**Background**

People who exercise at home in small flats want to train their legs without giving up floor space. They need a mini stepper: a low machine without a handlebar, on which the user stands on two pedals and treads them down in turn. It is sold through sports and household shops and kept under a desk or in a cupboard. We make fitness equipment in welded steel and moulded plastic.

**Goals**

- Carry a 100 kg user. Take 1,000 N on one pedal, or shared by both, with a margin of 1.5 against permanent bending.
- As one pedal sinks, the other rises. A 100 kg user's full weight sinks a pedal through its stroke in 0.5 to 1.5 s, both from cold in a 20 °C room and at the end of a ten-minute session.
- Let the user set the step height by hand, from 100 mm or less to 170 mm or more, measured between the two heels.
- Count the steps and show the number. Every full step counts at every height setting. The owner can change the battery with a screwdriver.
- Stand firm on a hard floor without sliding or marking it.

**Constraints**

- Floor space in use: at most 410 mm long and 320 mm wide.
- Mass: at most 8 kg, so that one hand can carry it.
- Safety to ISO 20957-1, for home use.
- Volume: 50,000 a year.
- Factory cost: at most 24 euros, packed.
- Welded work leaves our jigs true to about 0.5 mm. Any closer fit has to be made afterwards.
- Assembly is by semi-skilled workers with hand tools and simple fixtures.

---

**What a standing user does to it**

Two load cases matter. Standing still, the user puts 500 N on each pedal, and whatever links the pedals holds both up. Stepping, 1,000 N rests on one pedal, and whatever slows it takes the load. A large shoe against a toe stop puts its middle about 240 mm from the hinge. That makes 120 N·m on each arm at rest and 240 N·m on one arm in motion.

**Linking the pedals so that the step can be changed**

Both arms hinge on one axle at the toe end. A rocker on the post could link them, but it needs a link with two joints on each side, and its pivot would have to move to change the step. A rope round a pulley needs only its two end joints, and moving the pulley changes the step.

Each arm has a lever plate below the axle, with the rope anchored 42.5 mm down. At rest the rope carries 500 × 240 / 42.5 = 2.8 kN. ISO 20957-1 asks for six times that, 6 × 2.82 = 16.9 kN. A 4 mm wire rope breaks at 12.5 kN, so I choose one of 4.8 mm, which breaks at 18.7 kN, with swaged eyes that hold 17 kN. It runs at 41 mm radius on a glass-filled nylon pulley. Its eyes turn on oil-filled bronze bushes.

The pulley sits in a steel yoke on an M10 stem, and a knob behind the bracket draws the stem back. The pulley bolt's head runs in a slot that stops the yoke after 6.5 mm. This moves the top of the step from 13.7° to 32° while the bottom stays at -3°, where a rubber bumper meets the rear bar. The heels then differ by 90 to 180 mm. All 15 mm of the knob's thread stay engaged.

**Slowing 100 kg without stalling 60 kg**

A friction brake is cheap. But one that balances 100 kg at mid-pedal, 200 mm from the hinge, holds 196 N·m, and a 60 kg user brings only 118 N·m. That pedal would not move. Oil pushed through a small opening yields to any weight, only more slowly, so each arm gets an oil cylinder.

The cylinder acts 93 to 99 mm from the axle, depending on the arm's angle. The worst push comes near the bottom: 240 / 0.097 = 2.5 kN, or 50 bar on a 25 mm bore; I rate it at 70 bar. Two spring discs cover the piston's ports on the way down, and oil escapes through a notch of 1.3 × 0.3 mm in one of them. On the way up the discs lift. Oil displaced by the rod leaves through a 0.3 mm port into the space between inner and outer tube, where air takes up the volume.

At 41 bar, thin oil passes notch and port at about 27 cm³/s. The stroke at the setting drawn displaces 27 cm³, which gives 1.0 s. ISO VG 68 oil slows this when cold, to an estimated 1.3 s.

**A frame from one tube**

Cost and mass settle the frame. Floor bars, centre beam, brace and arms are all 50 × 25 × 2 mm S355 tube; only the post is square, 50 × 50 × 2 mm. One section means one stock and simple saw cuts. The post stands on the front bar, and a brace ties it to the beam.

The axle is a 19 mm bar through the post. With a loaded pedal near the bottom, the arm pushes it rearward with 2.4 kN, 72 mm from the centre. With the smaller vertical load this makes 117 N·m at the post's wall, or 173 MPa in 673 mm³.

The lever plates are 5 mm thick and 45 mm wide at the arm's lower edge. The rope bends them there with 50 MPa. It also twists them with 59 MPa, because it runs 7.8 mm beside the plate's mid-plane.

The feet are soft TPE sleeves on the bar ends. They reach 143 mm from the centre, while the pedals' centrelines lie at 82 mm.

**Fits that the weld jigs cannot hold**

The arms turn on pressed bronze bushes, which need a true bore. A sleeve is therefore welded into each arm and reamed and faced afterwards. The post's axle hole is reamed to 18.95 mm for a press fit, and the axle's welds lie inside the post, on top. The shop masks pivots and screw holes before powder coating.

**Processes at 50,000 a year**

- Tube and bar are sawn, drilled and turned.
- Lever plates, clevises and yoke come from press tools. This asks for bend radii of about one thickness.
- Pedals, feet, caps, pulley, knob and counter case are injection moulded, with even walls and draft. The knob is moulded round its nut.
- Piston, rod guide and bottom plug are pressed and sintered, so ports cost nothing extra. The piston's ring groove is an undercut and is turned.
- The cylinder's cap and cover are drawn from sheet and welded to the outer tube. This saves threads and static seals, but the cylinder cannot be repaired.
- Rope, eyes, seals, O-rings, fasteners, display, switch, reed sensor and magnet are bought in standard sizes.

**Counting at every height**

Every setting has to pass the same switching angle. A reed sensor in the left lever plate swings down towards a magnet on the brace. Their end faces lie 4 mm apart sideways, and their centrelines come within about 9 mm at the bottom of the step. It is expected to close below 9° and open above 11°, and even the lowest setting rises to 13.7°. The counter sits on the left arm above the hinge, clear of the foot. Its two LR44 cells lie in a tray held by one screw.

**Order of assembly**

1. Weld frame and arms, machine the sleeves, and coat.
2. Build the rod set and the inner tube set, put them into the outer tube with oil, and weld the cover last, with a chill on its neck.
3. Press in bushes, caps and feet. Fit magnet, bumpers, pedals and the counter with its cells.
4. Fit yoke, pulley with rope, and knob.
5. Start the arms on the greased axle, anchor the rope eyes, push the arms home and fit the end screws.
6. Bolt in the cylinders and test.

**Check against the brief**

- **Load, margin 1.5:** to be tested. The axle has 345 / 173 = 1.99, since S355 bar over 16 mm thick yields at 345 MPa. The pedals, the knob bracket and the brace's foot weld, the last estimated at 160 MPa, need a proof load and a life test.
- **Opposite pedals:** met through the rope: an arm sinking to -3° draws the other up to between 13.7° and 32°, depending on the setting.
- **Sinking time 0.5 to 1.5 s:** missed at the lowest setting with the weight far back, and at the weld jigs' limit. The cylinder's stroke is 29 mm at the lowest setting, 55 mm at the one drawn and 60 mm at the highest. The lowest step displaces 14.2 cm³ and takes 14.2 / 27 = 0.53 s with the oil at 80 °C; the highest takes 1.3 × 60 / 55 = 1.4 s when cold. A notch of 2.3 mm with a 0.4 mm port would let the lowest step sink in 0.3 s. A slot of 8 mm would give strokes of 28 to 66 mm, and times that span 66 / 28 × 1.3 / 1.0 = 3.1 to 1, where the brief allows 3 to 1. The jigs' 0.5 mm can shorten the lowest stroke to about 26.5 mm, which takes 13 / 27 = 0.48 s. All this is with the weight at mid-pedal. At 240 mm from the hinge, 50 bar drives the oil √(50 / 41) = 1.1 times as fast, and even a true frame's lowest step takes 0.53 / 1.1 = 0.48 s. So the slot must be cut after the frame is welded, and notch and port need about 5% less area. That leaves 0.50 to 1.49 s, with nothing to spare, so timing must settle their final sizes.
- **Step height:** 90 to 180 mm as drawn, but not yet shown with tolerances. Of the 10 mm to spare at each end, the weld jigs' 0.5 mm can take 0.5 × (180 - 90) / 6.5 = 7 mm; the other 3 mm allow the rope an error of 2 × 3 × 6.5 / 90 = 0.4 mm in length. The sinking time has no room even for that, so one eye must be made adjustable.
- **Counting:** to be tested. The switching angles are estimates, and the counter's firmware is still to be written. At the lowest setting, steps shorter than about (11 + 3) / (13.7 + 3) = 0.84 of the stroke may be missed.
- **Battery change:** met, one screw.
- **Grip on the floor:** to be tested, as is whether the black feet mark it.
- **Floor space:** met. It is 286 mm wide over the feet (limit 320), and 370 mm long with the counter tipped furthest forward (limit 410).
- **Mass:** met as drawn, 7.0 kg of the 8 kg allowed; the guards will add to it.
- **ISO 20957-1:** missed on the barrels, which have no guards and may exceed the limit of 65 °C on parts that can be touched. The rope has a factor of 18.7 / 2.82 = 6.6 where the standard asks for 6; a 4 mm rope would have 12.5 / 2.82 = 4.43. The eyes have only 17 / 2.82 = 6.03, too close for an estimated foot position, so stronger ones must be found. The thicker rope bends harder, so its life on the pulley is to be tested. The other clauses are to be tested.
- **Cost:** not costed; parts, labour and packing must be added up against the 24 euros before release. The single tube section, sintered ports, welded cylinders and standard bought parts serve it.
- **Semi-skilled assembly:** not shown. Steps 3 to 6 are mostly pressing and screwing, but filling and laser welding the cylinders needs a station of its own, still to be planned.

Some weak spots remain. The barrels may reach 50 to 80 °C in ten minutes, depending on pace, so each is to carry a printed warning, and the instructions are to limit a session to ten minutes. A warning won't prevent a burn, so each barrel must also get a guard before the stepper is sold. It hinders cooling and needs room beside the rope and under the barrel, which sinks to about 4 mm from the floor; all this is still to be worked out. The model doesn't have the guards or the printed warnings yet. The tread is about 227 mm long, so large shoes overhang the heel; a longer one would load the rope more. The cylinder has only about 3 mm to spare at the bottom of the stroke. The cover's weld is close to the rod seal and must be proved on the first pieces.

design.py (build123d, millimetres) builds the pieces and their assembly, and ends with product, the parts list, where each made piece names the folder of its shop programs. Its other words: bodies: what moves as one, the first standing still; joins: how the copies of a body hold; joints: a tree, each at 0 in the pose drawn; stops: copies that meet at the end of a range; loops: pins that close a linkage; couples: gears, screws, belts and cables; cables: drawn only; order: each copy with the way it comes from, and how far; show: about six seconds of the product at work; carries: the load of its use; yearly: how many are made in a year; spec: the ratings, loads, sizes and flows of such a product. Part 1 of 2:

FILE: design.py
"""Mini stepper: two pedal arms on one axle, linked by a cable over a pulley and damped by two oil cylinders."""
from math import atan2, cos, degrees, radians, sin, tan

from build123d import *


# Frame
TUBE_W, TUBE_H, TUBE_WALL, TUBE_R = 50, 25, 2, 2.5
BAR_L, BAR_PITCH, POST_H = 256, 300, 97
FOOT_X, FOOT_L, FOOT_WALL, FOOT_GRIP = 94, 49, 2.5, 0.8
FOOT_GROOVES, FOOT_GROOVE_PITCH, FOOT_GROOVE_R, FOOT_GROOVE_DEPTH = 5, 7, 2.5, 1.2
CAP_H, CAP_PLUG, CAP_WALL, CAP_PLAY, CAP_GRIP = 4, 8, 1.5, 0.2, 0.3
BAR_Z = FOOT_WALL + TUBE_H / 2
BAR_TOP = FOOT_WALL + TUBE_H
BEAM_L = BAR_PITCH - TUBE_W
AXLE_D, AXLE_Z = 19, 105.5
AXLE_HOLE = AXLE_D - 0.05  # the post's walls carry the axle; its welds lie inside, on top, where it is least stressed
PLATE_T, STRIP_T = 5, 3
DRAFT, PRESS, SINTER_PRESS = 1, 0.08, 0.04
M8_FLATS, M8_HEAD, M8_HOLE, M8_BORE = 13, 5.3, 8.5, 8.2
FORK_PLAY = 0.6  # a spacer is so much shorter than its fork, which the bolt draws up

# Arms; y runs along the arm from the axle
SIDES, ARM_ANGLES = (-1, 1), (22, 4.5)
LOWEST = -3  # arm angle on the bumper
ARM_X, ARM_FRONT, ARM_REAR = 82, -23, 308
ARM_IN, ARM_OUT = ARM_X - TUBE_W / 2, ARM_X + TUBE_W / 2
SLEEVE_D, SLEEVE_HOLE, SLEEVE_MOUTH = 22, 22.2, 0.4
BUSH_D, BUSH_BORE, BUSH_L, BUSH_FLANGE, FLANGE_D = 19, 16, 14.5, 1.5, 21.5
LEVER_HOLE = SLEEVE_D - 0.1  # grips the sleeve's inner end, which has no weld, and takes the bush's flange
SLEEVE_IN = ARM_IN - PLATE_T + BUSH_FLANGE
SLEEVE_OUT = ARM_OUT + 0.5  # the outer end is faced through its weld bead, clear of the arm's wall
SLEEVE_L = SLEEVE_OUT - SLEEVE_IN
JOURNAL_D, JOURNAL_R, END_PLAY, AXLE_TAP, AXLE_DRILL = BUSH_BORE - 0.08, 0.8, 0.3, 17, 22
SHOULDER_X = SLEEVE_IN - BUSH_FLANGE - END_PLAY
AXLE_END = SLEEVE_OUT + BUSH_FLANGE + END_PLAY
LEVER_FRONT, LEVER_BACK, LEVER_TOP, LEVER_FOOT = -14, 13, 14, -59.5
GUSSET = (43, -30)  # widens the lever plate along its weld
LEVER = [(LEVER_FRONT, LEVER_FOOT, 2.5), (LEVER_BACK, LEVER_FOOT, 2.5), (*GUSSET, 10), (LEVER_BACK, LEVER_TOP, 10), (LEVER_FRONT, LEVER_TOP, 5)]
ANCHOR = (-4, -42.5)
ANCHOR_BUSH_D, ANCHOR_BORE, ANCHOR_BUSH_L = 13, 10, 10  # ISO 2795 bush, on which the rope's eye turns
ANCHOR_D, ANCHOR_HOLE, ANCHOR_R, ANCHOR_L = ANCHOR_BORE - 0.1, 9.8, 0.5, 25.5  # knurled where it is pressed into the plate
SPACER_D, CABLE_EYE_D, CABLE_EYE_T, FERRULE_FLATS, FERRULE_END = 18, 22, 5, 8, 32
SPACER_T = (ANCHOR_BUSH_L - CABLE_EYE_T) / 2
CABLE_D = 5.6  # over the sheath of a 4.8 mm rope
ANCHOR_SHANK = PLATE_T + ANCHOR_BUSH_L + 2 * END_PLAY
CABLE_X = ARM_IN - PLATE_T - ANCHOR_BUSH_L / 2 - END_PLAY
BUMPER_X, BUMPER_Y, BUMPER_D, BUMPER_TIP, BUMPER_FLOOR = 75, 293, 30, 26, 5  # 90 Shore A, gives 3.5 under 100 kg
BUMPER_H = (AXLE_Z - BAR_TOP + (BUMPER_Y + BUMPER_TIP / 2 - 2) * sin(radians(LOWEST))) / cos(radians(LOWEST)) - TUBE_H / 2

# Pedal; y as on the arm
PEDAL_W, PEDAL_H, PEDAL_WALL, HEEL_Y, HEEL_R, TOE_Y = 100, 8, 3, 314, 22, 103
TOE = [(0, 103, 50.4, 50), (8, 102, 50, 47), (16, 99, 48.5, 37), (22, 96, 45, 22), (24.5, 95, 41, 11)]  # z, centre, half axes
SCOOP_Y, SCOOP_R = 86.5, 88
TREAD_Y, TREAD_FIRST, TREAD_PITCH, TREAD_HALF, TREAD_SAG = 194.5, 30, 8.3, 42.5, 21
GROOVES_REAR, GROOVES_FRONT, GROOVE_W, GROOVE_DEPTH = 11, 10, 3.5, 1
STUDS = [(0, 6, 8.5), (8, 6, 8.3), (16, 5, 9.5), (23, 4, 10), (29.5, 3, 10.5), (35.5, 2, 10)]  # x, count, pitch
STUD_R, STUD_H = 3.4, 1.8
PEDAL_SCREWS, PEDAL_BOSS, SADDLE_H = (128, 268), 10, 15
RIBS, RIB_Y, RIB_PITCH, RIB_T, STRINGER_PITCH = 15, 198, 14, 2, 26.2

# Height setting
BRACKET_TOP, BRACKET_END, BRACKET_T, BRACKET_R = 84.5, 171, 6, 7
PULLEY_Y, PULLEY_Z, PULLEY_D, PULLEY_W, PULLEY_RIM, PULLEY_RIBS, CABLE_R = 103, 62, 88, 14, 74, 8, 41
HUB_D, HUB_W, PULLEY_WEB, PULLEY_BUSH_D, PULLEY_BORE = 21, 22.8, 3, 14, 14.25
YOKE_W, YOKE_GAP, YOKE_REACH, YOKE_T, YOKE_HOLE = 48, 24, 56, 4, 10.5  # the stem's head bears on the flat inside its back
PULLEY_BOLT_L = 50  # with the rope slack its tip stands on the beam, which keeps its head in the slot
STEM_L, STEM_PITCH, STEM_HOLE, TRAVEL = 40, 1.5, 11, (-5.8, 0.7)  # M10
SLOT_W, SLOT_ENDS = 13.5, (PULLEY_Y + TRAVEL[0] + 0.25, PULLEY_Y + TRAVEL[1] - 0.25)  # guides and stops the pulley bolt's head
KNOB_LOBES, LOBE_CIRCLE, LOBE_R, KNOB_CORE_R, KNOB_GRIP = 8, 19.5, 6, 22, 10
KNOB_HUB_D, KNOB_HUB_L, KNOB_WALL, KNOB_NUT_H = 23, 17, 2.5, 15

# Cylinder; z runs up the axis from the lower eye. It is rated for 10 minutes at a time, which warm it to about 80 C.
CYL_X, CYL_D, CYL_WALL = 72, 35, 1.2
CLEVIS_W, CLEVIS_GAP, CLEVIS_REACH = 20, 19.5, 19
ARM_CLEVIS_W, EYE_SLEEVE_D = 50, 12
LOWER_PIN = (TUBE_W / 2 + CLEVIS_REACH, 16.5)
UPPER_PIN = (235, -TUBE_H / 2 - CLEVIS_REACH)
EYE_D, EYE_BORE, EYE_W, EYE_FLANGE = 23, 16, 14, 2.2
DOME_R, DOME_TOP, DOME_T = 11, 26, 2
TUBE_TOP, COVER_RIM, COVER_D = 140.5, 136, CYL_D + 2 * CYL_WALL + 0.2  # the cover laps over the tube
SEAL_D, SEAL_H = 19, 6  # housing of a 10 x 19 x 6 rod seal
SHOULDER_Z, NECK_TOP, NECK_D, DRAW_R, NECK_HOLE = 154, 168, SEAL_D + 2 * CYL_WALL, 2.4, 11
BORE, INNER_D, INNER_Z, PORT_Z, PORT_D = 25, 28, 26.5, 38, 0.3
PLUG_D, PLUG_FOOT, PLUG_FLANGE, SPIGOT_L = CYL_D - 2 * DOME_T - 0.4, 12, 3, 5
PLUG_PORTS, PLUG_CIRCLE, PORT_BORE, STUD_D, STUD_L = 4, 8.5, 2, 6, 20
GUIDE_D, GUIDE_FLANGE, CROWN_H, CROWN_D, CROWN_BORE, DRAIN_W = CYL_D - 0.1, 5.5, 5.5, 30, 17, 3
GUIDE_Z = SHOULDER_Z - CYL_WALL - CROWN_H - GUIDE_FLANGE
SPRING_D, SPRING_WIRE, SPRING_FREE = 16, 1.2, 15  # presses the seal with 12 N
WASHER_T = 1.6
SEAL_Z = NECK_TOP - CYL_WALL - 0.95 - WASHER_T - SEAL_H  # a washer in the neck's round corner gives the seal a flat seat
SPRING_L = SEAL_Z - WASHER_T - GUIDE_Z - GUIDE_FLANGE
ROD_D, ROD_REACH, STEP_D, ROD_THREAD = 10, 128, 6, 10  # M6
ROD_GROUND, PISTON_HOLE = ROD_D - 0.08, STEP_D + 0.2
LEAD_IN, LEAD_L = 0.4, 1.5  # where a seal or spigot is pushed on or in
INNER_BORE = [(BORE / 2 + LEAD_IN, INNER_Z), (BORE / 2, INNER_Z + LEAD_L), (BORE / 2, GUIDE_Z - LEAD_L), (BORE / 2 + LEAD_IN, GUIDE_Z)]
PISTON_D, PISTON_H, PISTON_PORTS, PORT_CIRCLE, RING_ROOT, RING_GROOVE = BORE - 0.2, 10, 6, 7.6, 21, 3.2
DISC_D, DISC_HOLE, DISC_T, DISC_LIFT, BLEED_W = 21, 10, 0.3, 1, 1.3  # 100 kg sinks a pedal in 1.3 s at room temperature
STEP_L = PISTON_H + 2 * DISC_T + DISC_LIFT
OIL_BAR = 70  # under the piston; the oil, ISO VG 68, fills 85% of the extended cylinder
CUSHION_D, CUSHION_H, CUSHION_DROP = 18, 8, 22

# Counter; z runs up from the arm's top
CASE_X, CASE_Y, CASE_W, CASE_L = -2, -5.5, 52, 48  # stands clear of the lever plate's weld
CASE_WALL, CASE_FLOOR, CASE_LIP, WELL_H = 2.2, 1.6, 1.5, 6
CASE_SEAM, CASE_EAVES, CASE_TOP = 10, 12.5, 20.5
APRON_H, APRON_W, APRON_SAG = 6.5, 43, 7
LCD_Y, RECESS, RECESS_Z, WINDOW = -5, (40, 29), 15.5, (26, 17)
FACE, FACE_T = [size - 0.6 for size in RECESS], 0.5
BUTTON_Y, BUTTON_D, BUTTON_TOP = 16.3, 9, 22.5
COLLAR_Z, BUTTON_PLAY, SWITCH_H, SWITCH_TRAVEL = 17, 0.4, 5, 0.3
LCD, GLASS_T, LCD_TOP, STRIP_PITCH, STRIP_H = (32, 24), 0.7, 14, 22, 3.8
BOARD, BOARD_T, BOARD_Z = (46, 42), 1.6, 8.4
BOARD_SCREWS = [(i * 19.5, LCD_Y + j * STRIP_PITCH / 2) for i in SIDES for j in SIDES]  # at the ends of the display's connectors
BOARD_TOP = BOARD_Z + BOARD_T
CASE_SCREWS = [(s * 14 - CASE_X, -13 - CASE_Y) for s in SIDES]  # up through the arm, between cap and sleeve
WIRE_HOLE, WIRE_HOLE_D, GROMMET_AT = (18.5, 17), 10, (12, 30)
SOCKET, PLUG = (5.9, 4.5, 6), (4.9, 3.5, 4.5)  # JST PH, two poles
WIRE_PADS = [(WIRE_HOLE[0] + s, WIRE_HOLE[1]) for s in SIDES]
CELL_D, CELL_H, CELL_Y, CELL_PITCH = 11.6, 5.4, 14, 13  # two LR44 cells
CELLS = [(s * CELL_PITCH / 2, CELL_Y) for s in SIDES]
TRAY_W, TRAY_FLOOR, TRAY_TOP, TRAY_FACE, TRAY_TAB, TRAY_SCREW_Y = 27.5, 1.1, 7.9, 1.6, 2, 29
CLIP_W, CLIP_T, CLIP_R, CLIP_L, CLIP_RISE, CLIP_PIN, CLIP_PIN_L = 6, 0.3, 1, 12, 5, 1, 2.2
CLIP_FLARE, FLARE_L = 25, 2  # the tip's lead-in
CLIP_FREE = 8  # degrees that a clip is bent further than it sits; it presses with 1.7 N
CLIPS = [(x, y - CLIP_L) for x, y in CELLS]
CLIP_DROP = CELL_H + (CLIP_L - 0.35) * tan(radians(CLIP_RISE))
# The reed's end passes the magnet's pole at 4 mm. It is shut from the bumper up to 9 degrees and open above 11,
# which is mid-step at the knob's middle setting; shutting and opening each count a step.
SENSOR_AT, SENSOR_D, SENSOR_HOLE, SENSOR_L = (30, -30), 8, 8.2, 20  # in the left lever plate
MAGNET_AT = (34, 66.5)  # on the brace's side

UP = (Align.CENTER, Align.CENTER, Align.MIN)
DOWN = (Align.CENTER, Align.CENTER, Align.MAX)


def ring(d, bore, h, z=0):
    with BuildPart() as p:
        with BuildSketch(Plane.XY.offset(z)):
            Circle(d / 2)
            Circle(bore / 2, mode=Mode.SUBTRACT)
        extrude(amount=h)
    return p.part


def outline(*corners):
    """A face through corners (x, y) or (x, y, radius)."""
    with BuildSketch() as s:
        with BuildLine():
            Polyline([c[:2] for c in corners], close=True)
        make_face()
        for x, y, r in (c for c in corners if len(c) == 3):
            fillet(s.vertices().sort_by_distance((x, y, 0))[0], r)
    return s.sketch


def revolved(*corners):
    """A body of revolution about z through corners (r, z) or (r, z, radius)."""
    with BuildPart() as p:
        with BuildSketch(Plane.XZ):
            add(outline(*corners))
        revolve(axis=Axis.Z)
    return p.part


def box_tube(plane, w, h, length):
    with BuildPart() as p:
        with BuildSketch(plane):
            RectangleRounded(w, h, TUBE_R)
            RectangleRounded(w - 2 * TUBE_WALL, h - 2 * TUBE_WALL, TUBE_R - TUBE_WALL, mode=Mode.SUBTRACT)
        extrude(amount=length)
    return p.part


def u_leg(width, reach, t):
    """The height and corner radius of a U bracket's leg."""
    return reach + 2 * t + 4, min(width / 2, reach + 4) - 1


def u_bracket(width, gap, reach, t):
    """A strip bent to a U: its back lies on z = 0, and its M8 bolt runs along y at height reach."""
    out, (top, corner) = gap / 2 + t, u_leg(width, reach, t)
    with BuildPart() as p:
        with BuildSketch(Plane.YZ):
            add(outline((-out, top), (-out, 0, 2 * t), (out, 0, 2 * t), (out, top), (gap / 2, top),
                        (gap / 2, t, t), (-gap / 2, t, t), (-gap / 2, top)))
        extrude(amount=width / 2, both=True)
        fillet(p.edges().filter_by(Axis.Y).group_by(Axis.Z)[-1], corner)
        with Locations(Pos(0, 0, reach) * Rot(90, 0, 0)):
            Hole(M8_HOLE / 2)
    return p.part


def fork_spacer(d, gap):
    return ring(d, M8_BORE, gap - FORK_PLAY, (FORK_PLAY - gap) / 2)


def tube_cap(w, h):
    """A cap whose hollow plug grips with crush ribs in the end of a w x h tube."""
    plug_w, plug_h = (size - 2 * (TUBE_WALL + CAP_PLAY) for size in (w, h))
    root = 0.4
    with BuildPart() as rib:
        with BuildSketch():
            RegularPolygon(root + CAP_PLAY + CAP_GRIP, 4)
        extrude(amount=-CAP_PLUG / 2)
        extrude(rib.faces().sort_by(Axis.Z)[0], CAP_PLUG / 2, taper=5)
    with BuildPart() as p:
        with BuildSketch():
            RectangleRounded(w, h, TUBE_R)
        extrude(amount=CAP_H, taper=DRAFT)
        fillet(p.edges().group_by(Axis.Z)[-1], 1.8)
        with BuildSketch():
            RectangleRounded(plug_w, plug_h, 1)
        extrude(amount=-CAP_PLUG, taper=DRAFT)
        with BuildSketch(Plane.XY.offset(-CAP_PLUG)):
            RectangleRounded(plug_w - 2 * CAP_WALL, plug_h - 2 * CAP_WALL, 1)
        extrude(amount=CAP_PLUG + CAP_H / 2, taper=DRAFT, mode=Mode.SUBTRACT)
        fillet(p.faces().filter_by(Plane.XY).sort_by(Axis.Z)[-2].edges(), 0.6)
        for grid in ((plug_w - 2 * root, h / 5, 2, 4), (w / 5, plug_h - 2 * root, 4, 2)):
            with GridLocations(*grid):
                add(rib.part)
    return p.part


# Frame

def make_floor_bar():
    return box_tube(Plane.YZ.offset(-BAR_L / 2), TUBE_W, TUBE_H, BAR_L)


def make_centre_beam():
    return box_tube(Plane.YZ.offset(-BEAM_L / 2), TUBE_W, TUBE_H, BEAM_L)


def make_post():
    with BuildPart() as p:
        add(box_tube(Plane.XY, TUBE_W, TUBE_W, POST_H))
        with Locations(Pos(0, 0, AXLE_Z - BAR_TOP) * Rot(0, 90, 0)):
            Hole(AXLE_HOLE / 2)
    return p.part


def make_brace():  # ties the post to the beam and keeps the front bar from racking
    return box_tube(Plane.XY, TUBE_W, TUBE_H, BRACKET_TOP - BRACKET_T - BAR_TOP)


def make_axle():
    r, journal = AXLE_D / 2, JOURNAL_D / 2
    with BuildPart() as p:
        add(revolved((0, 0), (r, 0), (r, SHOULDER_X), (journal, SHOULDER_X, JOURNAL_R), (journal, AXLE_END - 0.5),
                     (journal - 0.5, AXLE_END), (4, AXLE_END), (4, AXLE_END - AXLE_TAP), (3.4, AXLE_END - AXLE_TAP),
                     (3.4, AXLE_END - AXLE_DRILL), (0, AXLE_END - AXLE_DRILL - 3.4 * tan(radians(20)))))  # tapped M8
        mirror(about=Plane.XY)
    return p.part


def make_knob_bracket():
    under, inside = BRACKET_TOP - BRACKET_T, BRACKET_END - BRACKET_T
    with BuildPart() as p:
        with BuildSketch(Plane.YZ):
            add(outline((TUBE_W / 2, under), (inside, under, BRACKET_R), (inside, BAR_TOP), (BRACKET_END, BAR_TOP),
                        (BRACKET_END, BRACKET_TOP, BRACKET_R + BRACKET_T), (TUBE_W / 2, BRACKET_TOP)))
        extrude(amount=TUBE_W / 2, both=True)
        with BuildSketch(Plane.XY.offset(under)), Locations((0, sum(SLOT_ENDS) / 2)):
            SlotCenterToCenter(SLOT_ENDS[1] - SLOT_ENDS[0], SLOT_W, rotation=90)
        extrude(amount=BRACKET_T, mode=Mode.SUBTRACT)
        with Locations(Pos(0, BRACKET_END, PULLEY_Z) * Rot(-90, 0, 0)):
            Hole(STEM_HOLE / 2, BRACKET_T)
    return p.part


def make_clevis():
    return u_bracket(CLEVIS_W, CLEVIS_GAP, CLEVIS_REACH, STRIP_T)


def make_arm_clevis():  # its long back spreads the cylinder's push over the arm's wall
    return u_bracket(ARM_CLEVIS_W, CLEVIS_GAP, CLEVIS_REACH, STRIP_T)


def bullet(w, h, length, edge):
    """A flat bar along z whose end is rounded over its height."""
    with BuildPart() as p:
        with BuildSketch():
            Rectangle(w, h)
        extrude(amount=length, taper=0.6)
        fillet(p.edges().group_by(Axis.Z)[-1].filter_by(Axis.X), h / 2 - 1)
        cheeks = p.faces().sort_by(Axis.X)
        fillet([e for e in cheeks[0].edges() + cheeks[-1].edges() if e.center().Z > 1], edge)
    return p.part


def foot_socket():
    return bullet(TUBE_W - FOOT_GRIP, TUBE_H - FOOT_GRIP, FOOT_L - FOOT_WALL, TUBE_R)


def make_foot():
    body = bullet(TUBE_W + 2 * FOOT_WALL, TUBE_H + 2 * FOOT_WALL, FOOT_L, TUBE_R)
    contour = section(body, Plane.YZ).wire().offset_2d(FOOT_GROOVE_R - FOOT_GROOVE_DEPTH, Kind.INTERSECTION)
    path = Wire(contour.edges().sort_by(Axis.Z)[1:])
    with BuildPart() as p:
        add(body)
        add(foot_socket(), mode=Mode.SUBTRACT)
        with BuildSketch(Plane(path @ 0, x_dir=(1, 0, 0), z_dir=(0, 0, 1))):
            with GridLocations(FOOT_GROOVE_PITCH, 0, FOOT_GROOVES, 1):
                Circle(FOOT_GROOVE_R)
        sweep(path=path, mode=Mode.SUBTRACT)
    return p.part


def make_post_cap():
    return tube_cap(TUBE_W, TUBE_W)


# Arms and pedals

def arm_holes(side):
    """(x, y, d, wall) of the holes in an arm's top (1) and bottom (-1) wall"""
    holes = [(0, y, d, wall) for y in PEDAL_SCREWS for d, wall in ((PEDAL_BOSS + 0.5, 1), (5.5, -1))]
    holes += [(side * (BUMPER_X - ARM_X), BUMPER_Y, 4.1, -1)]
    if side < 0:  # the left arm carries the counter; the last hole is tapped M3
        holes += [(x + CASE_X, y + CASE_Y, 3.3, wall) for x, y in CASE_SCREWS for wall in SIDES]
        holes += [(WIRE_HOLE[0] + CASE_X, WIRE_HOLE[1] + CASE_Y, WIRE_HOLE_D, 1), (*GROMMET_AT, WIRE_HOLE_D, -1),
                  (CASE_X, TRAY_SCREW_Y + CASE_Y, 3, 1)]
    return holes


def arm_tube(side):
    with BuildPart() as p:
        add(box_tube(Plane.XZ.offset(-ARM_REAR), TUBE_W, TUBE_H, ARM_REAR - ARM_FRONT))
        with Locations(Rot(0, 90, 0)):
            Hole(SLEEVE_HOLE / 2)
        for x, y, d, wall in arm_holes(side):
            with Locations((x, y, wall * TUBE_H / 2)):
                Cylinder(d / 2, 3 * TUBE_WALL, mode=Mode.SUBTRACT)
    return p.part


def make_left_arm():
    return arm_tube(side=-1)


def make_right_arm():
    return arm_tube(side=1)


def make_sleeve():
    with BuildPart() as p:
        add(ring(SLEEVE_D, BUSH_D, SLEEVE_L))
        chamfer(p.edges().filter_by(GeomType.CIRCLE).sort_by(SortBy.RADIUS)[:2], SLEEVE_MOUTH)
    return p.part


def make_lever_plate():
    with BuildPart() as p:
        with BuildSketch():
            add(outline(*LEVER))
            Circle(LEVER_HOLE / 2, mode=Mode.SUBTRACT)
            with Locations(SENSOR_AT):
                Circle(SENSOR_HOLE / 2, mode=Mode.SUBTRACT)
        extrude(amount=PLATE_T / 2)
        with Locations((*ANCHOR, PLATE_T / 2)):
            CounterSinkHole(ANCHOR_HOLE / 2, ANCHOR_D / 2 + ANCHOR_R, counter_sink_angle=90)
        mirror(about=Plane.XY)
    return p.part

def make_pivot_bush(stock=0):
    r, bore, relief = (BUSH_D + SINTER_PRESS) / 2 + stock, BUSH_BORE / 2 - stock, BUSH_FLANGE - JOURNAL_R + 0.2
    return revolved((bore, -BUSH_L), (r, -BUSH_L), (r, 0), (FLANGE_D / 2, 0), (FLANGE_D / 2, BUSH_FLANGE),
                    (bore + JOURNAL_R, BUSH_FLANGE), (bore + 0.2, relief), (bore, relief))


def make_arm_cap():
    return tube_cap(TUBE_W, TUBE_H)


def make_anchor_bolt():
    with BuildPart() as p:
        add(hexagon(M8_FLATS, M8_HEAD))
        Cylinder(ANCHOR_D / 2, ANCHOR_SHANK, align=DOWN)
        fillet(p.edges().filter_by(GeomType.CIRCLE).sort_by_distance((0, 0, 0))[0], ANCHOR_R)
        Cylinder(3, ANCHOR_L, align=DOWN)  # M6
    return p.part


def make_anchor_spacer():
    return ring(SPACER_D, ANCHOR_BUSH_D + SINTER_PRESS - PRESS, SPACER_T, -SPACER_T / 2)

def make_bumper():
    return revolved((2.5, 0), (BUMPER_D / 2, 0), (BUMPER_TIP / 2, BUMPER_H, 2), (6.5, BUMPER_H),
                    (5.5, BUMPER_FLOOR), (2.5, BUMPER_FLOOR))


def pedal_body(inset=0):
    """The pedal's deck and toe wall as one solid, made smaller by inset."""
    half, heel, toe_h = PEDAL_W / 2 - inset, HEEL_Y - inset, TOE[-1][0]
    with BuildPart() as deck:
        with BuildSketch():
            add(outline((-half, TOE_Y), (half, TOE_Y), (half, heel, HEEL_R - inset), (-half, heel, HEEL_R - inset)))
        extrude(amount=PEDAL_H - inset, taper=2 * DRAFT)
        fillet(deck.edges().group_by(Axis.Z)[-1].sort_by(Axis.Y)[1:], 1.5)
    with BuildPart() as p:
        for z, y, a, b in TOE:
            with BuildSketch(Plane.XY.offset(z - inset * z / toe_h)), Locations((0, y)):
                Ellipse(b - inset * (1 - (z / toe_h) ** 2), a - inset, rotation=90)
        loft()
        with Locations((0, SCOOP_Y + SCOOP_R, PEDAL_H - inset)):
            Cone(SCOOP_R + inset, SCOOP_R + inset + 0.5, 20, rotation=(0, 0, 90), align=UP, mode=Mode.SUBTRACT)
        add(deck.part)
    return p.part


def pedal_ribs(length):
    """Cross ribs and three stringers of the given length"""
    with BuildSketch() as s, Locations((0, RIB_Y)):
        with GridLocations(0, RIB_PITCH, 1, RIBS):
            Rectangle(PEDAL_W, RIB_T)
        with GridLocations(STRINGER_PITCH, 0, 3, 1):
            Rectangle(RIB_T, length)
    return s.sketch


def make_pedal():
    boss_l, inside = TUBE_H - TUBE_WALL, PEDAL_W / 2 - PEDAL_WALL
    with BuildPart() as ribs:
        extrude(pedal_ribs(HEEL_Y), TOE[-1][0])
        draft(ribs.faces().filter_by(Plane.XY, reverse=True), Plane.XY, -0.6)
    with BuildPart() as saddle:  # the outer stringers and gussets straddle the arm
        extrude(pedal_ribs(RIBS * RIB_PITCH), -SADDLE_H)
        split(bisect_by=Plane.YZ.offset(STRINGER_PITCH - RIB_T / 2))
        draft(saddle.faces().filter_by(Plane.XY, reverse=True), Plane.XY, -0.6)
        with BuildSketch(Plane.XZ):
            Polygon((0, 0), (0, -SADDLE_H), (STRINGER_PITCH + RIB_T, -SADDLE_H), (inside, 0), align=None)
        extrude(amount=-HEEL_Y, mode=Mode.INTERSECT)
        mirror(about=Plane.YZ)
    with BuildPart() as p:
        add(pedal_body())
        add(pedal_body(PEDAL_WALL) - ribs.part, mode=Mode.SUBTRACT)
        add(saddle.part)
        with Locations([(0, y, -boss_l) for y in PEDAL_SCREWS]):  # bosses reach through the arm
            Cone(PEDAL_BOSS / 2 - 0.25, PEDAL_BOSS / 2 + 0.05, boss_l + PEDAL_H - PEDAL_WALL, align=UP)
            Cone(2, 1.7, boss_l + PEDAL_H - PEDAL_WALL, align=UP, mode=Mode.SUBTRACT)
        with BuildSketch(Plane((0, TREAD_Y, PEDAL_H))):
            for sense, count in ((1, GROOVES_REAR), (-1, GROOVES_FRONT)):
                for k in range(count):
                    apex = TREAD_FIRST + k * TREAD_PITCH
                    ends = sense * (apex - TREAD_SAG)
                    SlotArc(Edge.make_three_point_arc((-TREAD_HALF, ends), (0, sense * apex), (TREAD_HALF, ends)), GROOVE_W)
            with GridLocations(2 * TREAD_HALF, 0, 2, 1):
                Rectangle(GROOVE_W, 2 * (TREAD_FIRST - TREAD_SAG))
        extrude(amount=GROOVE_DEPTH, dir=(0, 0, -1), mode=Mode.SUBTRACT)
        studs = {(side * x, TREAD_Y + (k - (n - 1) / 2) * pitch) for x, n, pitch in STUDS for k in range(n) for side in SIDES}
        with Locations([(x, y, PEDAL_H + STUD_H - STUD_R) for x, y in studs]):
            Sphere(STUD_R, 0, 90, align=UP)
    return p.part


# Height setting

def make_pulley(drilled=True):
    rim, core, slope = PULLEY_RIM / 2, PULLEY_BORE / 2 - 0.3, tan(radians(DRAFT)) * HUB_W / 2
    with BuildPart() as p:
        add(revolved((core - slope, 0), (PULLEY_D / 2, 0), (PULLEY_D / 2, PULLEY_W / 2, 0.8), (rim, PULLEY_W / 2),
                     (rim - slope, PULLEY_WEB / 2, 1), (HUB_D / 2 + slope, PULLEY_WEB / 2, 1), (HUB_D / 2, HUB_W / 2), (core, HUB_W / 2)))
        with BuildSketch(), PolarLocations(HUB_D / 2 - 1, PULLEY_RIBS):
            Rectangle(rim - HUB_D / 2 + 2, 2.4, align=(Align.MIN, Align.CENTER))
        extrude(amount=PULLEY_W / 2 - 1, taper=DRAFT)
        mirror(about=Plane.XY)
        if drilled:
            Hole(PULLEY_BORE / 2)
        flank = 10 * tan(radians(30))  # 60 degree rope groove
        add(revolved((CABLE_R - CABLE_D, 0, CABLE_D / 2), (CABLE_R - CABLE_D + 10, -flank), (CABLE_R - CABLE_D + 10, flank)), mode=Mode.SUBTRACT)
    return p.part


def make_pulley_bush():
    return fork_spacer(PULLEY_BUSH_D, YOKE_GAP)


def make_yoke():
    with BuildPart() as p:
        add(u_bracket(YOKE_W, YOKE_GAP, YOKE_REACH, YOKE_T))
        Hole(YOKE_HOLE / 2)
    return p.part


def knob_grip(inset=0):
    """The knob's lobed grip as a solid, made smaller by inset."""
    with BuildPart() as p:
        with BuildSketch(Plane((0, 0, KNOB_HUB_L + KNOB_GRIP), x_dir=(1, 0, 0), z_dir=(0, 0, -1))) as s:
            Circle(KNOB_CORE_R - inset)
            with PolarLocations(LOBE_CIRCLE, KNOB_LOBES):
                Circle(LOBE_R - inset)
            fillet([v for v in s.vertices() if Vector(v).length < KNOB_CORE_R - inset + 0.1], 2 + inset)
        extrude(amount=KNOB_GRIP - inset, taper=DRAFT)
        fillet(p.edges().group_by(Axis.Z)[0], 3 - inset)
    return p.part


def make_knob():
    with BuildPart() as p:
        add(knob_grip())
        add(knob_grip(KNOB_WALL), mode=Mode.SUBTRACT)  # cored from behind
        with Locations((0, 0, 1.2)):
            Cone(KNOB_HUB_D / 2 - 0.3, KNOB_HUB_D / 2, KNOB_HUB_L, align=UP)
        Hole(STEM_HOLE / 2)
        add(make_knob_nut(), mode=Mode.SUBTRACT)
        with Locations((0, 0, KNOB_NUT_H)):
            Cone(7.5, 8, KNOB_GRIP, align=UP, mode=Mode.SUBTRACT)
    return p.part


# Cylinder

def make_cylinder_eye():
    return ring(EYE_D, EYE_BORE, EYE_W, -EYE_W / 2)


def make_eye_bush():  # a light push fit; the clevis keeps it in
    with BuildPart() as p:
        Cylinder(EYE_D / 2 - 0.5, EYE_FLANGE, align=UP)
        Cylinder((EYE_BORE + PRESS) / 2, EYE_W / 2 - 0.2, align=DOWN)
        with Locations((0, 0, EYE_FLANGE)):
            Cone(EYE_SLEEVE_D / 2 + 0.2, EYE_SLEEVE_D / 2 + 0.12, EYE_W / 2 + EYE_FLANGE, align=DOWN, mode=Mode.SUBTRACT)
    return p.part


def make_eye_sleeve():  # the bolt clamps it in the clevis, and the bushes turn on it
    return fork_spacer(EYE_SLEEVE_D, CLEVIS_GAP)


def dome_form(inset=0, rim=DOME_TOP):
    r, floor = CYL_D / 2 - inset, EYE_D / 2 + inset
    return revolved((0, floor), (r, floor, DOME_R - inset), (r, rim), (0, rim))


def make_bottom_cap():
    with BuildPart() as p:
        add(dome_form())
        add(dome_form(DOME_T), mode=Mode.SUBTRACT)
    return p.part


def make_outer_tube():
    return ring(CYL_D, CYL_D - 2 * CYL_WALL, TUBE_TOP - DOME_TOP, DOME_TOP)


def cover_form(inset=0, rim=COVER_RIM):
    r, neck, shoulder, top = COVER_D / 2 - inset, NECK_D / 2 - inset, SHOULDER_Z - inset, NECK_TOP - inset
    corner = DRAW_R + CYL_WALL - inset
    return revolved((0, rim), (r, rim), (r, shoulder, corner), (neck, shoulder, DRAW_R + inset), (neck, top, corner), (0, top))


def make_top_cover():
    with BuildPart() as p:
        add(cover_form())
        add(cover_form(CYL_WALL), mode=Mode.SUBTRACT)
        with Locations((0, 0, NECK_TOP)):
            Hole(NECK_HOLE / 2)
    return p.part


def make_inner_tube():
    with BuildPart() as p:
        add(revolved(*INNER_BORE, (INNER_D / 2, GUIDE_Z), (INNER_D / 2, INNER_Z)))
        with Locations(Pos(0, INNER_D / 2, PORT_Z) * Rot(-90, 0, 0)):
            Hole(PORT_D / 2, 3)
    return p.part


def end_flange(d):
    """The outline that centres the inner tube; oil passes its four notches."""
    with BuildSketch() as s:
        Circle(d / 2)
        with PolarLocations(d / 2 + DRAIN_W - 1.2, 4):
            Circle(DRAIN_W, mode=Mode.SUBTRACT)
    return s.sketch


def valve_hub(discs):
    """The boss that guides a valve's discs and sets their lift."""
    return revolved((0, 0), (DISC_HOLE / 2 - 0.1, 0), (DISC_HOLE / 2 - 0.3, discs * DISC_T + DISC_LIFT), (0, discs * DISC_T + DISC_LIFT))


def make_bottom_plug():  # its ports, under a loose disc, refill the inner tube on the upstroke
    hub = valve_hub(1)
    with BuildPart() as p:
        extrude(end_flange(PLUG_D), -PLUG_FLANGE)
        Cylinder((BORE + SINTER_PRESS) / 2, SPIGOT_L, align=UP)
        Cylinder(PLUG_FOOT / 2, INNER_Z - EYE_D / 2 - DOME_T, align=DOWN)
        with Locations((0, 0, SPIGOT_L)):
            add(hub)
        Hole(STUD_D / 2)
        with PolarLocations(PLUG_CIRCLE, PLUG_PORTS):
            Hole(PORT_BORE / 2)
    return p.part


def make_rod_guide():
    with BuildPart() as p:
        extrude(end_flange(GUIDE_D), GUIDE_FLANGE)
        with BuildSketch(Plane.XY.offset(GUIDE_FLANGE)):
            Circle(CROWN_D / 2)
            Circle(CROWN_BORE / 2, mode=Mode.SUBTRACT)
            Rectangle(DRAIN_W, GUIDE_D, mode=Mode.SUBTRACT)
        extrude(amount=CROWN_H)
        Cylinder((BORE + SINTER_PRESS) / 2, SPIGOT_L, align=DOWN)
        Hole(ROD_D / 2)
    return p.part


def make_piston_rod():
    r, step, tip, top = ROD_GROUND / 2, STEP_D / 2, -STEP_L - ROD_THREAD, ROD_REACH - EYE_D / 2
    return revolved((0, tip), (step - 0.7, tip), (step, tip + 0.7), (step, 0), (r - LEAD_IN, 0), (r, LEAD_L), (r, top), (0, top))


def make_piston(groove=True):
    with BuildPart() as p:
        Cylinder(PISTON_D / 2, PISTON_H, align=UP)
        add(valve_hub(2), rotation=(180, 0, 0))
        Hole(PISTON_HOLE / 2)
        with PolarLocations(PORT_CIRCLE, PISTON_PORTS):
            Hole(PORT_BORE / 2)
        gallery = [(PORT_CIRCLE + r, z) for r, z in ((-1.7, 0), (1.7, 0), (1.3, 0.8), (-1.3, 0.8))]  # joins the ports to the bleed notch
        add(revolved(*gallery), mode=Mode.SUBTRACT)
        if groove:
            add(ring(BORE, RING_ROOT, RING_GROOVE, (PISTON_H - RING_GROOVE) / 2), mode=Mode.SUBTRACT)
    return p.part


def make_valve_disc():
    return ring(DISC_D, DISC_HOLE, DISC_T)


def make_bleed_disc():
    with BuildPart() as p:
        add(make_valve_disc())
        with BuildSketch():
            SlotCenterPoint((DISC_D / 2, 0), (PORT_CIRCLE, 0), BLEED_W)
        extrude(amount=DISC_T, mode=Mode.SUBTRACT)
    return p.part


def make_seal_spring():
    return ring(SPRING_D, SPRING_D - 2 * SPRING_WIRE, SPRING_L)


def make_cushion():
    bore = ROD_D / 2 - 0.3
    return revolved((bore, 0), (CUSHION_D / 2, 0), (CUSHION_D / 2 - 0.5, CUSHION_H, 2), (bore, CUSHION_H))


# Counter

def case_outline(inset=0):
    return RectangleRounded(CASE_W - 2 * inset, CASE_L - 2 * inset, 1)


def screw_wells():
    """The sinks for the heads of the screws that clamp base, board and lid"""
    with BuildPart() as p, Locations(BOARD_SCREWS):
        Cone(2.15, 2.05, WELL_H, align=UP)
    return p.part


def tray_doorway():
    with BuildPart() as p:
        with BuildSketch(Plane((0, CASE_L / 2, CASE_SEAM))):
            Rectangle(TRAY_W + 0.7, 3 * CASE_WALL)
        extrude(amount=CASE_FLOOR - CASE_SEAM, taper=DRAFT)
    return p.part


def make_counter_base():
    front = -CASE_L / 2 + CASE_SEAM * tan(radians(DRAFT))
    with BuildPart() as p:
        with BuildSketch(Plane((0, 0, CASE_SEAM), x_dir=(1, 0, 0), z_dir=(0, 0, -1))):
            case_outline()
        extrude(amount=CASE_SEAM + APRON_H + APRON_SAG, taper=DRAFT)
        with BuildSketch(Plane.YZ):  # leaves the apron that hangs in front of the arm
            Polygon((front + 2, 0), (front + 1.7, -20), (CASE_L, -20), (CASE_L, 0), align=None)
        extrude(amount=CASE_W, both=True, mode=Mode.SUBTRACT)
        with BuildSketch(Plane.XZ):
            with BuildLine():
                arc = ThreePointArc((-APRON_W / 2, -APRON_H), (0, 0.1 - APRON_H - APRON_SAG), (APRON_W / 2, -APRON_H))
                Polyline(arc @ 1, (CASE_W, -APRON_H), (CASE_W, CASE_TOP), (-CASE_W, CASE_TOP), (-CASE_W, -APRON_H), arc @ 0)
            make_face()
        extrude(amount=CASE_L, both=True, mode=Mode.INTERSECT)
        with BuildSketch(Plane((0, 0, CASE_SEAM), x_dir=(1, 0, 0), z_dir=(0, 0, -1))):
            case_outline(CASE_WALL)
        extrude(amount=CASE_SEAM - CASE_FLOOR, taper=DRAFT, mode=Mode.SUBTRACT)
        with BuildSketch(Plane.XY.offset(CASE_SEAM)):  # rebate for the lid's lip
            case_outline(CASE_WALL / 2 - 0.1)
        extrude(amount=-CASE_LIP - 0.2, mode=Mode.SUBTRACT)
        add(tray_doorway(), mode=Mode.SUBTRACT)
        with Locations((0, 0, CASE_FLOOR)), Locations(BOARD_SCREWS):  # posts under the board
            Cone(3.2, 3.1, BOARD_Z - CASE_FLOOR, align=UP)
            Hole(1.15)
        add(screw_wells(), mode=Mode.SUBTRACT)
        with Locations(CASE_SCREWS):
            Cone(3, 2.85, BOARD_Z - 0.5, align=UP)
            Cone(1.1, 1.2, BOARD_Z, align=UP, mode=Mode.SUBTRACT)
        with Locations(WIRE_HOLE):  # a spigot guards the wires in the arm's wall, and passes their plug
            Cylinder(WIRE_HOLE_D / 2 - 0.15, 2.5, align=DOWN)
            Cone(3.85, 3.75, 6, mode=Mode.SUBTRACT)
    return p.part


def lid_body(inset=0):
    """The crowned lid with its recess as a solid; inset is the share of the wall that is taken off."""
    wall, top = CASE_WALL * inset, (RECESS_Z - LCD_TOP) * inset
    with BuildPart() as p:
        with BuildSketch(Plane.XY.offset(CASE_SEAM)):
            case_outline(wall)
        extrude(amount=CASE_TOP, taper=DRAFT)
        sag = CASE_TOP - CASE_EAVES
        crown = (CASE_W ** 2 / 4 + sag ** 2) / (2 * sag)
        with Locations((0, 0, CASE_TOP - crown)):
            Cylinder(crown - 2 * inset, 2 * CASE_L, rotation=(90, 0, 0), mode=Mode.INTERSECT)
        with BuildSketch(Plane((0, LCD_Y, CASE_TOP), x_dir=(1, 0, 0), z_dir=(0, 0, -1))):
            RectangleRounded(RECESS[0] + 2 * top, RECESS[1] + 2 * top, 1.5 + top)
        extrude(amount=CASE_TOP - RECESS_Z + top, taper=DRAFT, mode=Mode.SUBTRACT)
    return p.part


def make_counter_lid():
    with BuildPart() as hollow:  # collar and screw bosses
        add(lid_body(1))
        with Locations((0, BUTTON_Y, COLLAR_Z)):
            Box(BUTTON_D + 3, BUTTON_D + 4, CASE_TOP, align=UP, mode=Mode.SUBTRACT)
        with Locations((0, 0, BOARD_TOP)), Locations(BOARD_SCREWS):
            Cone(2.4, 2.6, CASE_SEAM, align=UP, mode=Mode.SUBTRACT)
    with BuildPart() as p:
        add(lid_body())
        add(hollow.part, mode=Mode.SUBTRACT)
        with BuildSketch(Plane.XY.offset(CASE_SEAM)):
            case_outline(CASE_WALL / 2 + 0.1)
            RectangleRounded(CASE_W - 2 * CASE_WALL, CASE_L - 2 * CASE_WALL, 1, mode=Mode.SUBTRACT)
        extrude(amount=-CASE_LIP)
        with BuildSketch(Plane((0, LCD_Y, LCD_TOP))):  # frame round the display
            RectangleRounded(LCD[0] + 2.6, LCD[1] + 2.6, 1)
            Rectangle(LCD[0] + 0.4, LCD[1] + 0.4, mode=Mode.SUBTRACT)
        extrude(amount=-3)
        with BuildSketch(Plane((0, LCD_Y, LCD_TOP))):
            RectangleRounded(*WINDOW, 1)
        extrude(amount=RECESS_Z - LCD_TOP, mode=Mode.SUBTRACT)
        with Locations((0, 0, BOARD_TOP)), Locations(BOARD_SCREWS):
            Cone(0.84, 0.76, 4.6, align=UP, mode=Mode.SUBTRACT)
        with Locations((0, BUTTON_Y, COLLAR_Z)):
            Cone(BUTTON_D / 2 + 0.15, BUTTON_D / 2 + 0.2, 4, align=UP, mode=Mode.SUBTRACT)
    return p.part


def make_face_plate():
    with BuildPart() as p:
        with BuildSketch():
            RectangleRounded(*FACE, 1.5)
            RectangleRounded(*WINDOW, 1, mode=Mode.SUBTRACT)
        extrude(amount=FACE_T)
    return p.part


def make_button():
    r, stem, flange, under = BUTTON_D / 2, BOARD_TOP + SWITCH_H, COLLAR_Z - BUTTON_PLAY, BUTTON_TOP - 2
    with BuildPart() as p:
        with BuildSketch(Plane.XZ):
            with BuildLine():
                dome = TangentArc((0, BUTTON_TOP), (r - 0.05, CASE_TOP + 0.6), tangent=(1, 0))
                Polyline(dome @ 1, (r, flange), (r + 0.8, flange), (r + 0.8, flange - 1), (r - 1.2, flange - 1),
                         (r - 1.3, under), (1.3, under), (1.2, stem), (0, stem), dome @ 0)  # flange and stem
            make_face()
        revolve(axis=Axis.Z)
    return p.part


def make_board():
    with BuildPart() as p:
        with BuildSketch():
            Rectangle(*BOARD)
            with Locations(BOARD_SCREWS):
                Circle(1.2, mode=Mode.SUBTRACT)
            with Locations(CLIPS), GridLocations(CLIP_W - 2 * CLIP_PIN, 0, 2, 1):
                Circle(0.65, mode=Mode.SUBTRACT)
            with Locations(WIRE_PADS):
                Circle(0.4, mode=Mode.SUBTRACT)
        extrude(amount=BOARD_T)
    return p.part

def make_cell_clip():
    rise, flare, half = radians(CLIP_RISE), radians(CLIP_FLARE), CLIP_T / 2
    crest = Vector(half + CLIP_L, CLIP_L * tan(rise) - CLIP_DROP)
    along, under = Vector(cos(flare), -sin(flare)), Vector(-sin(flare), -cos(flare)) * CLIP_T
    tip, knee = crest + along * FLARE_L, crest + under + along * CLIP_T * tan((rise + flare) / 2)
    with BuildPart() as p:
        with BuildSketch(Plane.YZ):
            add(outline((half, CLIP_PIN_L), (-half, CLIP_PIN_L), (-half, -CLIP_DROP - CLIP_T * (1 + sin(rise)) / cos(rise), CLIP_R + CLIP_T),
                        (knee.X, knee.Y, CLIP_R), (tip.X + under.X, tip.Y + under.Y), (tip.X, tip.Y),
                        (crest.X, crest.Y, CLIP_R + CLIP_T), (half, -CLIP_DROP, CLIP_R)))
        extrude(amount=CLIP_W / 2, both=True)
        with BuildSketch():  # leaves two solder pins
            Rectangle(CLIP_W, 1)
            with GridLocations(CLIP_W - 2 * CLIP_PIN, 0, 2, 1):
                Rectangle(CLIP_PIN, 1, mode=Mode.SUBTRACT)
        extrude(amount=CLIP_PIN_L, mode=Mode.SUBTRACT)
    return p.part


def clip_ways():
    """The channels under the tray; their sloping mouths press the clips down ahead of the cells."""
    nose, roof, end = CELL_Y - (TRAY_W - CELL_PITCH) / 2, BOARD_Z - CELL_H, CELL_Y + 2 * FLARE_L
    with BuildPart() as p:
        with BuildSketch(*[Plane.YZ.offset(x) for x, y in CELLS]):
            Polygon((nose - 4, CASE_FLOOR), (end, CASE_FLOOR), (end, roof), (nose, roof), (nose - 4, roof + 3), align=None)
        extrude(amount=CLIP_W / 2 + 0.5, both=True)
    return p.part

def make_cell_tray():  # slides in from behind, and is screwed to the arm
    back, cup, height = CASE_L / 2, (TRAY_W - CELL_PITCH) / 2, TRAY_TOP - CASE_FLOOR
    with BuildPart() as p:
        with BuildSketch(Plane((0, back + TRAY_FACE / 2, 0))):
            Rectangle(TRAY_W + 3, TRAY_FACE)
        extrude(amount=CASE_SEAM, taper=DRAFT)
        with BuildSketch():
            add(outline((-4, back + 1), (4, back + 1), (4, TRAY_SCREW_Y + 4, 3), (-4, TRAY_SCREW_Y + 4, 3)))
            with Locations((0, TRAY_SCREW_Y)):
                Circle(1.7, mode=Mode.SUBTRACT)
        extrude(amount=TRAY_TAB)
        with Locations((0, CELL_Y, CASE_FLOOR)):
            Box(TRAY_W - 0.2, back + 1 - CELL_Y, TRAY_FLOOR, align=(Align.CENTER, Align.MIN, Align.MIN))
        with Locations((0, 0, CASE_FLOOR)), Locations(CELLS):
            Cone(cup, cup - 0.1, height, align=UP)
        with BuildSketch(Plane.XY.offset(CASE_FLOOR)), Locations(CELLS):  # noses
            Rectangle(2, CLIP_L - 1.3, align=(Align.CENTER, Align.MAX))
        extrude(amount=height, taper=DRAFT)
        with Locations((0, 0, CASE_FLOOR + TRAY_FLOOR)), Locations(CELLS):
            Cone(CELL_D / 2 + 0.1, CELL_D / 2 + 0.2, height, align=UP, mode=Mode.SUBTRACT)
        add(clip_ways(), mode=Mode.SUBTRACT)
    return p.part


# Bought parts

def hexagon(flats, h):
    with BuildPart() as p:
        with BuildSketch():
            RegularPolygon(flats / 2, 6, major_radius=False)
        extrude(amount=h)
        r, c = 0.48 * flats, 0.07 * flats
        add(revolved((0, 0), (r, 0), (r + 2 * c, c), (r + 2 * c, h - c), (r, h), (0, h)), mode=Mode.INTERSECT)
    return p.part


def make_bolt(d, length, flats, head):
    with BuildPart() as p:
        add(hexagon(flats, head))
        Cylinder(d / 2, length, align=DOWN)
        chamfer(p.edges().sort_by(Axis.Z)[0], 0.6)
    return p.part


def make_nut(d, flats, h, collar=0):
    with BuildPart() as p:
        add(hexagon(flats, h))
        if collar:
            with Locations((0, 0, h)):
                Cone(0.47 * flats, 0.4 * flats, collar, align=UP)
        Hole(d / 2)
    return p.part


def make_knob_nut():
    with BuildPart() as p:
        add(make_nut(10, 16, KNOB_NUT_H))
        add(ring(KNOB_HUB_D, 14.5, 3, KNOB_NUT_H / 2 - 1.5), mode=Mode.SUBTRACT)
    return p.part


def make_pulley_bolt():
    with BuildPart() as p:
        add(revolved((0, -PULLEY_BOLT_L), (3.4, -PULLEY_BOLT_L), (4, 0.6 - PULLEY_BOLT_L), (4, 0), (6.5, 0), (6.5, 7.2), (5.8, 8), (0, 8)))
        with BuildSketch(Plane.XY.offset(3.6)):
            RegularPolygon(3, 6, major_radius=False)
        extrude(amount=5, mode=Mode.SUBTRACT)
    return p.part


def make_axle_screw():
    with BuildPart() as p:
        with BuildSketch(Plane.XZ):
            with BuildLine():
                dome = RadiusArc((2.8, 4.4), (7, 0.6), 7)
                Polyline(dome @ 1, (7, 0), (4, 0), (4, -16), (0, -16), (0, 4.4), dome @ 0)
            make_face()
        revolve(axis=Axis.Z)
        with BuildSketch(Plane.XY.offset(1.5)):
            RegularPolygon(2.5, 6, major_radius=False)
        extrude(amount=3, mode=Mode.SUBTRACT)
    return p.part


def cross_recess(d, z):
    with BuildPart() as p:
        with BuildSketch(Plane.XY.offset(z)), PolarLocations(0, 2, angular_range=180):
            Rectangle(d, 0.2 * d)
        extrude(amount=d)
    return p.part


def make_tapping_screw(d, length):
    with BuildPart() as p:
        add(revolved((0, -length), (0.1 * d, -length), (d / 2, 0.8 * d - length), (d / 2, 0), (0.95 * d, 0),
                     (0.95 * d, 0.83 * d, 0.4 * d), (0, 0.83 * d)))
        add(cross_recess(d, 0.4 * d), mode=Mode.SUBTRACT)
    return p.part


def make_tray_screw():
    with BuildPart() as p:
        add(revolved((0, -6), (1.5, -6), (1.5, 0), (2.8, 0), (2.8, 2.4, 1.2), (0, 2.4)))
        add(cross_recess(3, 1.1), mode=Mode.SUBTRACT)
    return p.part


def make_cable_eye():
    r, bore, half = CABLE_EYE_D / 2, ANCHOR_BUSH_D / 2, CABLE_EYE_T / 2
    with BuildPart() as p:
        add(revolved((bore, -half), (r, -half, 1.2), (r, half, 1.2), (bore, half)), rotation=(0, 90, 0))
        with Locations((0, r + 1.5)):
            Box(CABLE_EYE_T, 7, FERRULE_FLATS - 1)
        with Locations(Plane.XZ.offset(-FERRULE_END)):  # the ferrule is swaged to a hexagon
            add(hexagon(FERRULE_FLATS, FERRULE_END - r - 1.5))
            Cylinder(CABLE_D / 2, FERRULE_END - r - 4, align=UP, mode=Mode.SUBTRACT)
    return p.part


def make_piston_ring():
    with BuildPart() as p:
        Torus(RING_ROOT / 2 + 1.25, 1.25)
    return p.part


def make_valve_stud():
    r = (STUD_D + PRESS) / 2
    return revolved((0, -STUD_L), (r, -STUD_L), (r, 0), (5.25, 0), (5.25, 3.6, 3), (0, 3.6))


def make_rod_seal():
    lip, heel = ROD_D / 2 - 0.5, SEAL_D / 2 + 0.15
    return revolved((lip, 0), (heel, 0), (heel, SEAL_H, 0.4), (lip, SEAL_H))


def make_display():
    with BuildPart() as p:
        Box(*LCD, GLASS_T, align=DOWN)
        Box(LCD[0], STRIP_PITCH - 2.2, 2 * GLASS_T, align=DOWN)
    return p.part


def make_display_connector():
    with BuildPart() as p:
        Box(LCD[0], 2, STRIP_H, align=UP)  # squeezed by 13%
    return p.part


def make_switch():
    with BuildPart() as p:
        Box(6, 6, 3.5, align=UP)
        with Locations((0, 0, 1.5 - SWITCH_TRAVEL)):
            Cylinder(1.8, SWITCH_H, align=UP, mode=Mode.SUBTRACT)
    return p.part


def make_switch_plunger():
    return revolved((0, 1.5), (1.75, 1.5), (1.75, SWITCH_H), (0, SWITCH_H))


def make_reed_sensor():
    r, grip, tip = SENSOR_D / 2, PLATE_T + 0.3, PLATE_T + 3
    with BuildPart() as p:
        add(revolved((0, -SENSOR_L), (r, -SENSOR_L, 1), (r, -2), (r + 1, -2), (r + 1, 0), (r - 0.05, 0), (r - 0.05, grip),
                     (r + 0.5, grip), (r - 0.4, tip), (r - 1.1, tip), (r - 1.1, -4), (0, -4)))
        with Locations((0, 0, -4)), PolarLocations(0, 2, angular_range=180):  # four barbed prongs
            Box(2 * SENSOR_D, 1.2, tip + 4, align=UP, mode=Mode.SUBTRACT)
    return p.part


def make_socket():
    with BuildPart() as p:
        Box(*SOCKET, align=UP)
        Box(*PLUG, align=UP, mode=Mode.SUBTRACT)
    return p.part


def make_lead_plug():
    with BuildPart() as p:
        Box(PLUG[0], PLUG[1] + PRESS, PLUG[2], align=UP)
        Box(*SOCKET[:2], 2, align=DOWN)
    return p.part


def make_grommet():
    r, top = WIRE_HOLE_D / 2, TUBE_WALL + 1.5
    return revolved((3.2, -1.5), (r + 1.5, -1.5, 1), (r + 1.5, 0), (r, 0), (r, TUBE_WALL), (r + 1.5, TUBE_WALL), (r + 1.5, top, 1), (3.2, top))


def make_cell():
    return revolved((0, 0), (4, 0), (4, 0.3), (CELL_D / 2, 0.3), (CELL_D / 2, CELL_H), (0, CELL_H))


def make_magnet():
    return revolved((0, 0), (4, 0), (4, 3), (0, 3))


# Places, left then right. In pivots, anchors and pins, z points outward.
arms = [Pos(s * ARM_X, 0, AXLE_Z) * Rot(a, 0, 0) for s, a in zip(SIDES, ARM_ANGLES)]
pivots = [arm * Pos(-s * ARM_X, 0, 0) * Rot(0, 90 * s, 0) for s, arm in zip(SIDES, arms)]
anchors = [arm * Pos(-s * ARM_X, *ANCHOR) * Rot(0, 90 * s, 0) for s, arm in zip(SIDES, arms)]
cable_eyes = [Pos((a * Pos(0, 0, CABLE_X)).position) for a in anchors]
uppers = [(arm * Pos(s * (CYL_X - ARM_X), *UPPER_PIN)) for s, arm in zip(SIDES, arms)]
lowers = [Pos(s * CYL_X, *LOWER_PIN) for s in SIDES]
spans = [upper.position - lower.position for upper, lower in zip(uppers, lowers)]
barrels = [lower * Rot(-degrees(atan2(span.Y, span.Z)), 0, 0) for lower, span in zip(lowers, spans)]
rods = [barrel * Pos(0, 0, span.length) for barrel, span in zip(barrels, spans)]
pistons = [rod * Pos(0, 0, -ROD_REACH) for rod in rods]
pins = [place * Rot(0, 90 * s, 0) for s, place in zip(2 * SIDES, barrels + rods)]
counter = arms[0] * Pos(CASE_X, CASE_Y, TUBE_H / 2)
sensor_at = arms[0] * Pos(TUBE_W / 2 + PLATE_T, *SENSOR_AT) * Rot(0, -90, 0)
pulley_at = Pos(0, PULLEY_Y, PULLEY_Z)
stem_at = Pos(0, 0, PULLEY_Z) * Rot(-90, 0, 0)
knob_at = stem_at * Pos(0, 0, BRACKET_END + 2) * Rot(0, 0, 10)
FLIP = Rot(180, 0, 0)


def on(places, piece, z=0, turn=Rot()):
    """A copy of the piece at height z in each of the places."""
    return [place * Pos(0, 0, z) * turn * piece for place in places]


if __name__ == "__main__":
    arm_cap, bush, eye_bush = make_arm_cap(), make_pivot_bush(), make_eye_bush()
    disc, washer_6, seal_washer = make_valve_disc(), ring(12, 6.4, WASHER_T), ring(18, 10.5, WASHER_T)
    locknut_6, locknut_8 = make_nut(6, 10, 5.2, 1.8), make_nut(8, M8_FLATS, 6.8, 2.4)
    bumpers = [arm * Pos(s * (BUMPER_X - ARM_X), BUMPER_Y, -TUBE_H / 2) * FLIP for s, arm in zip(SIDES, arms)]
    clevis_out, yoke_out = CLEVIS_GAP / 2 + STRIP_T, YOKE_GAP / 2 + YOKE_T
    refill_top = INNER_Z + SPIGOT_L + DISC_T + DISC_LIFT
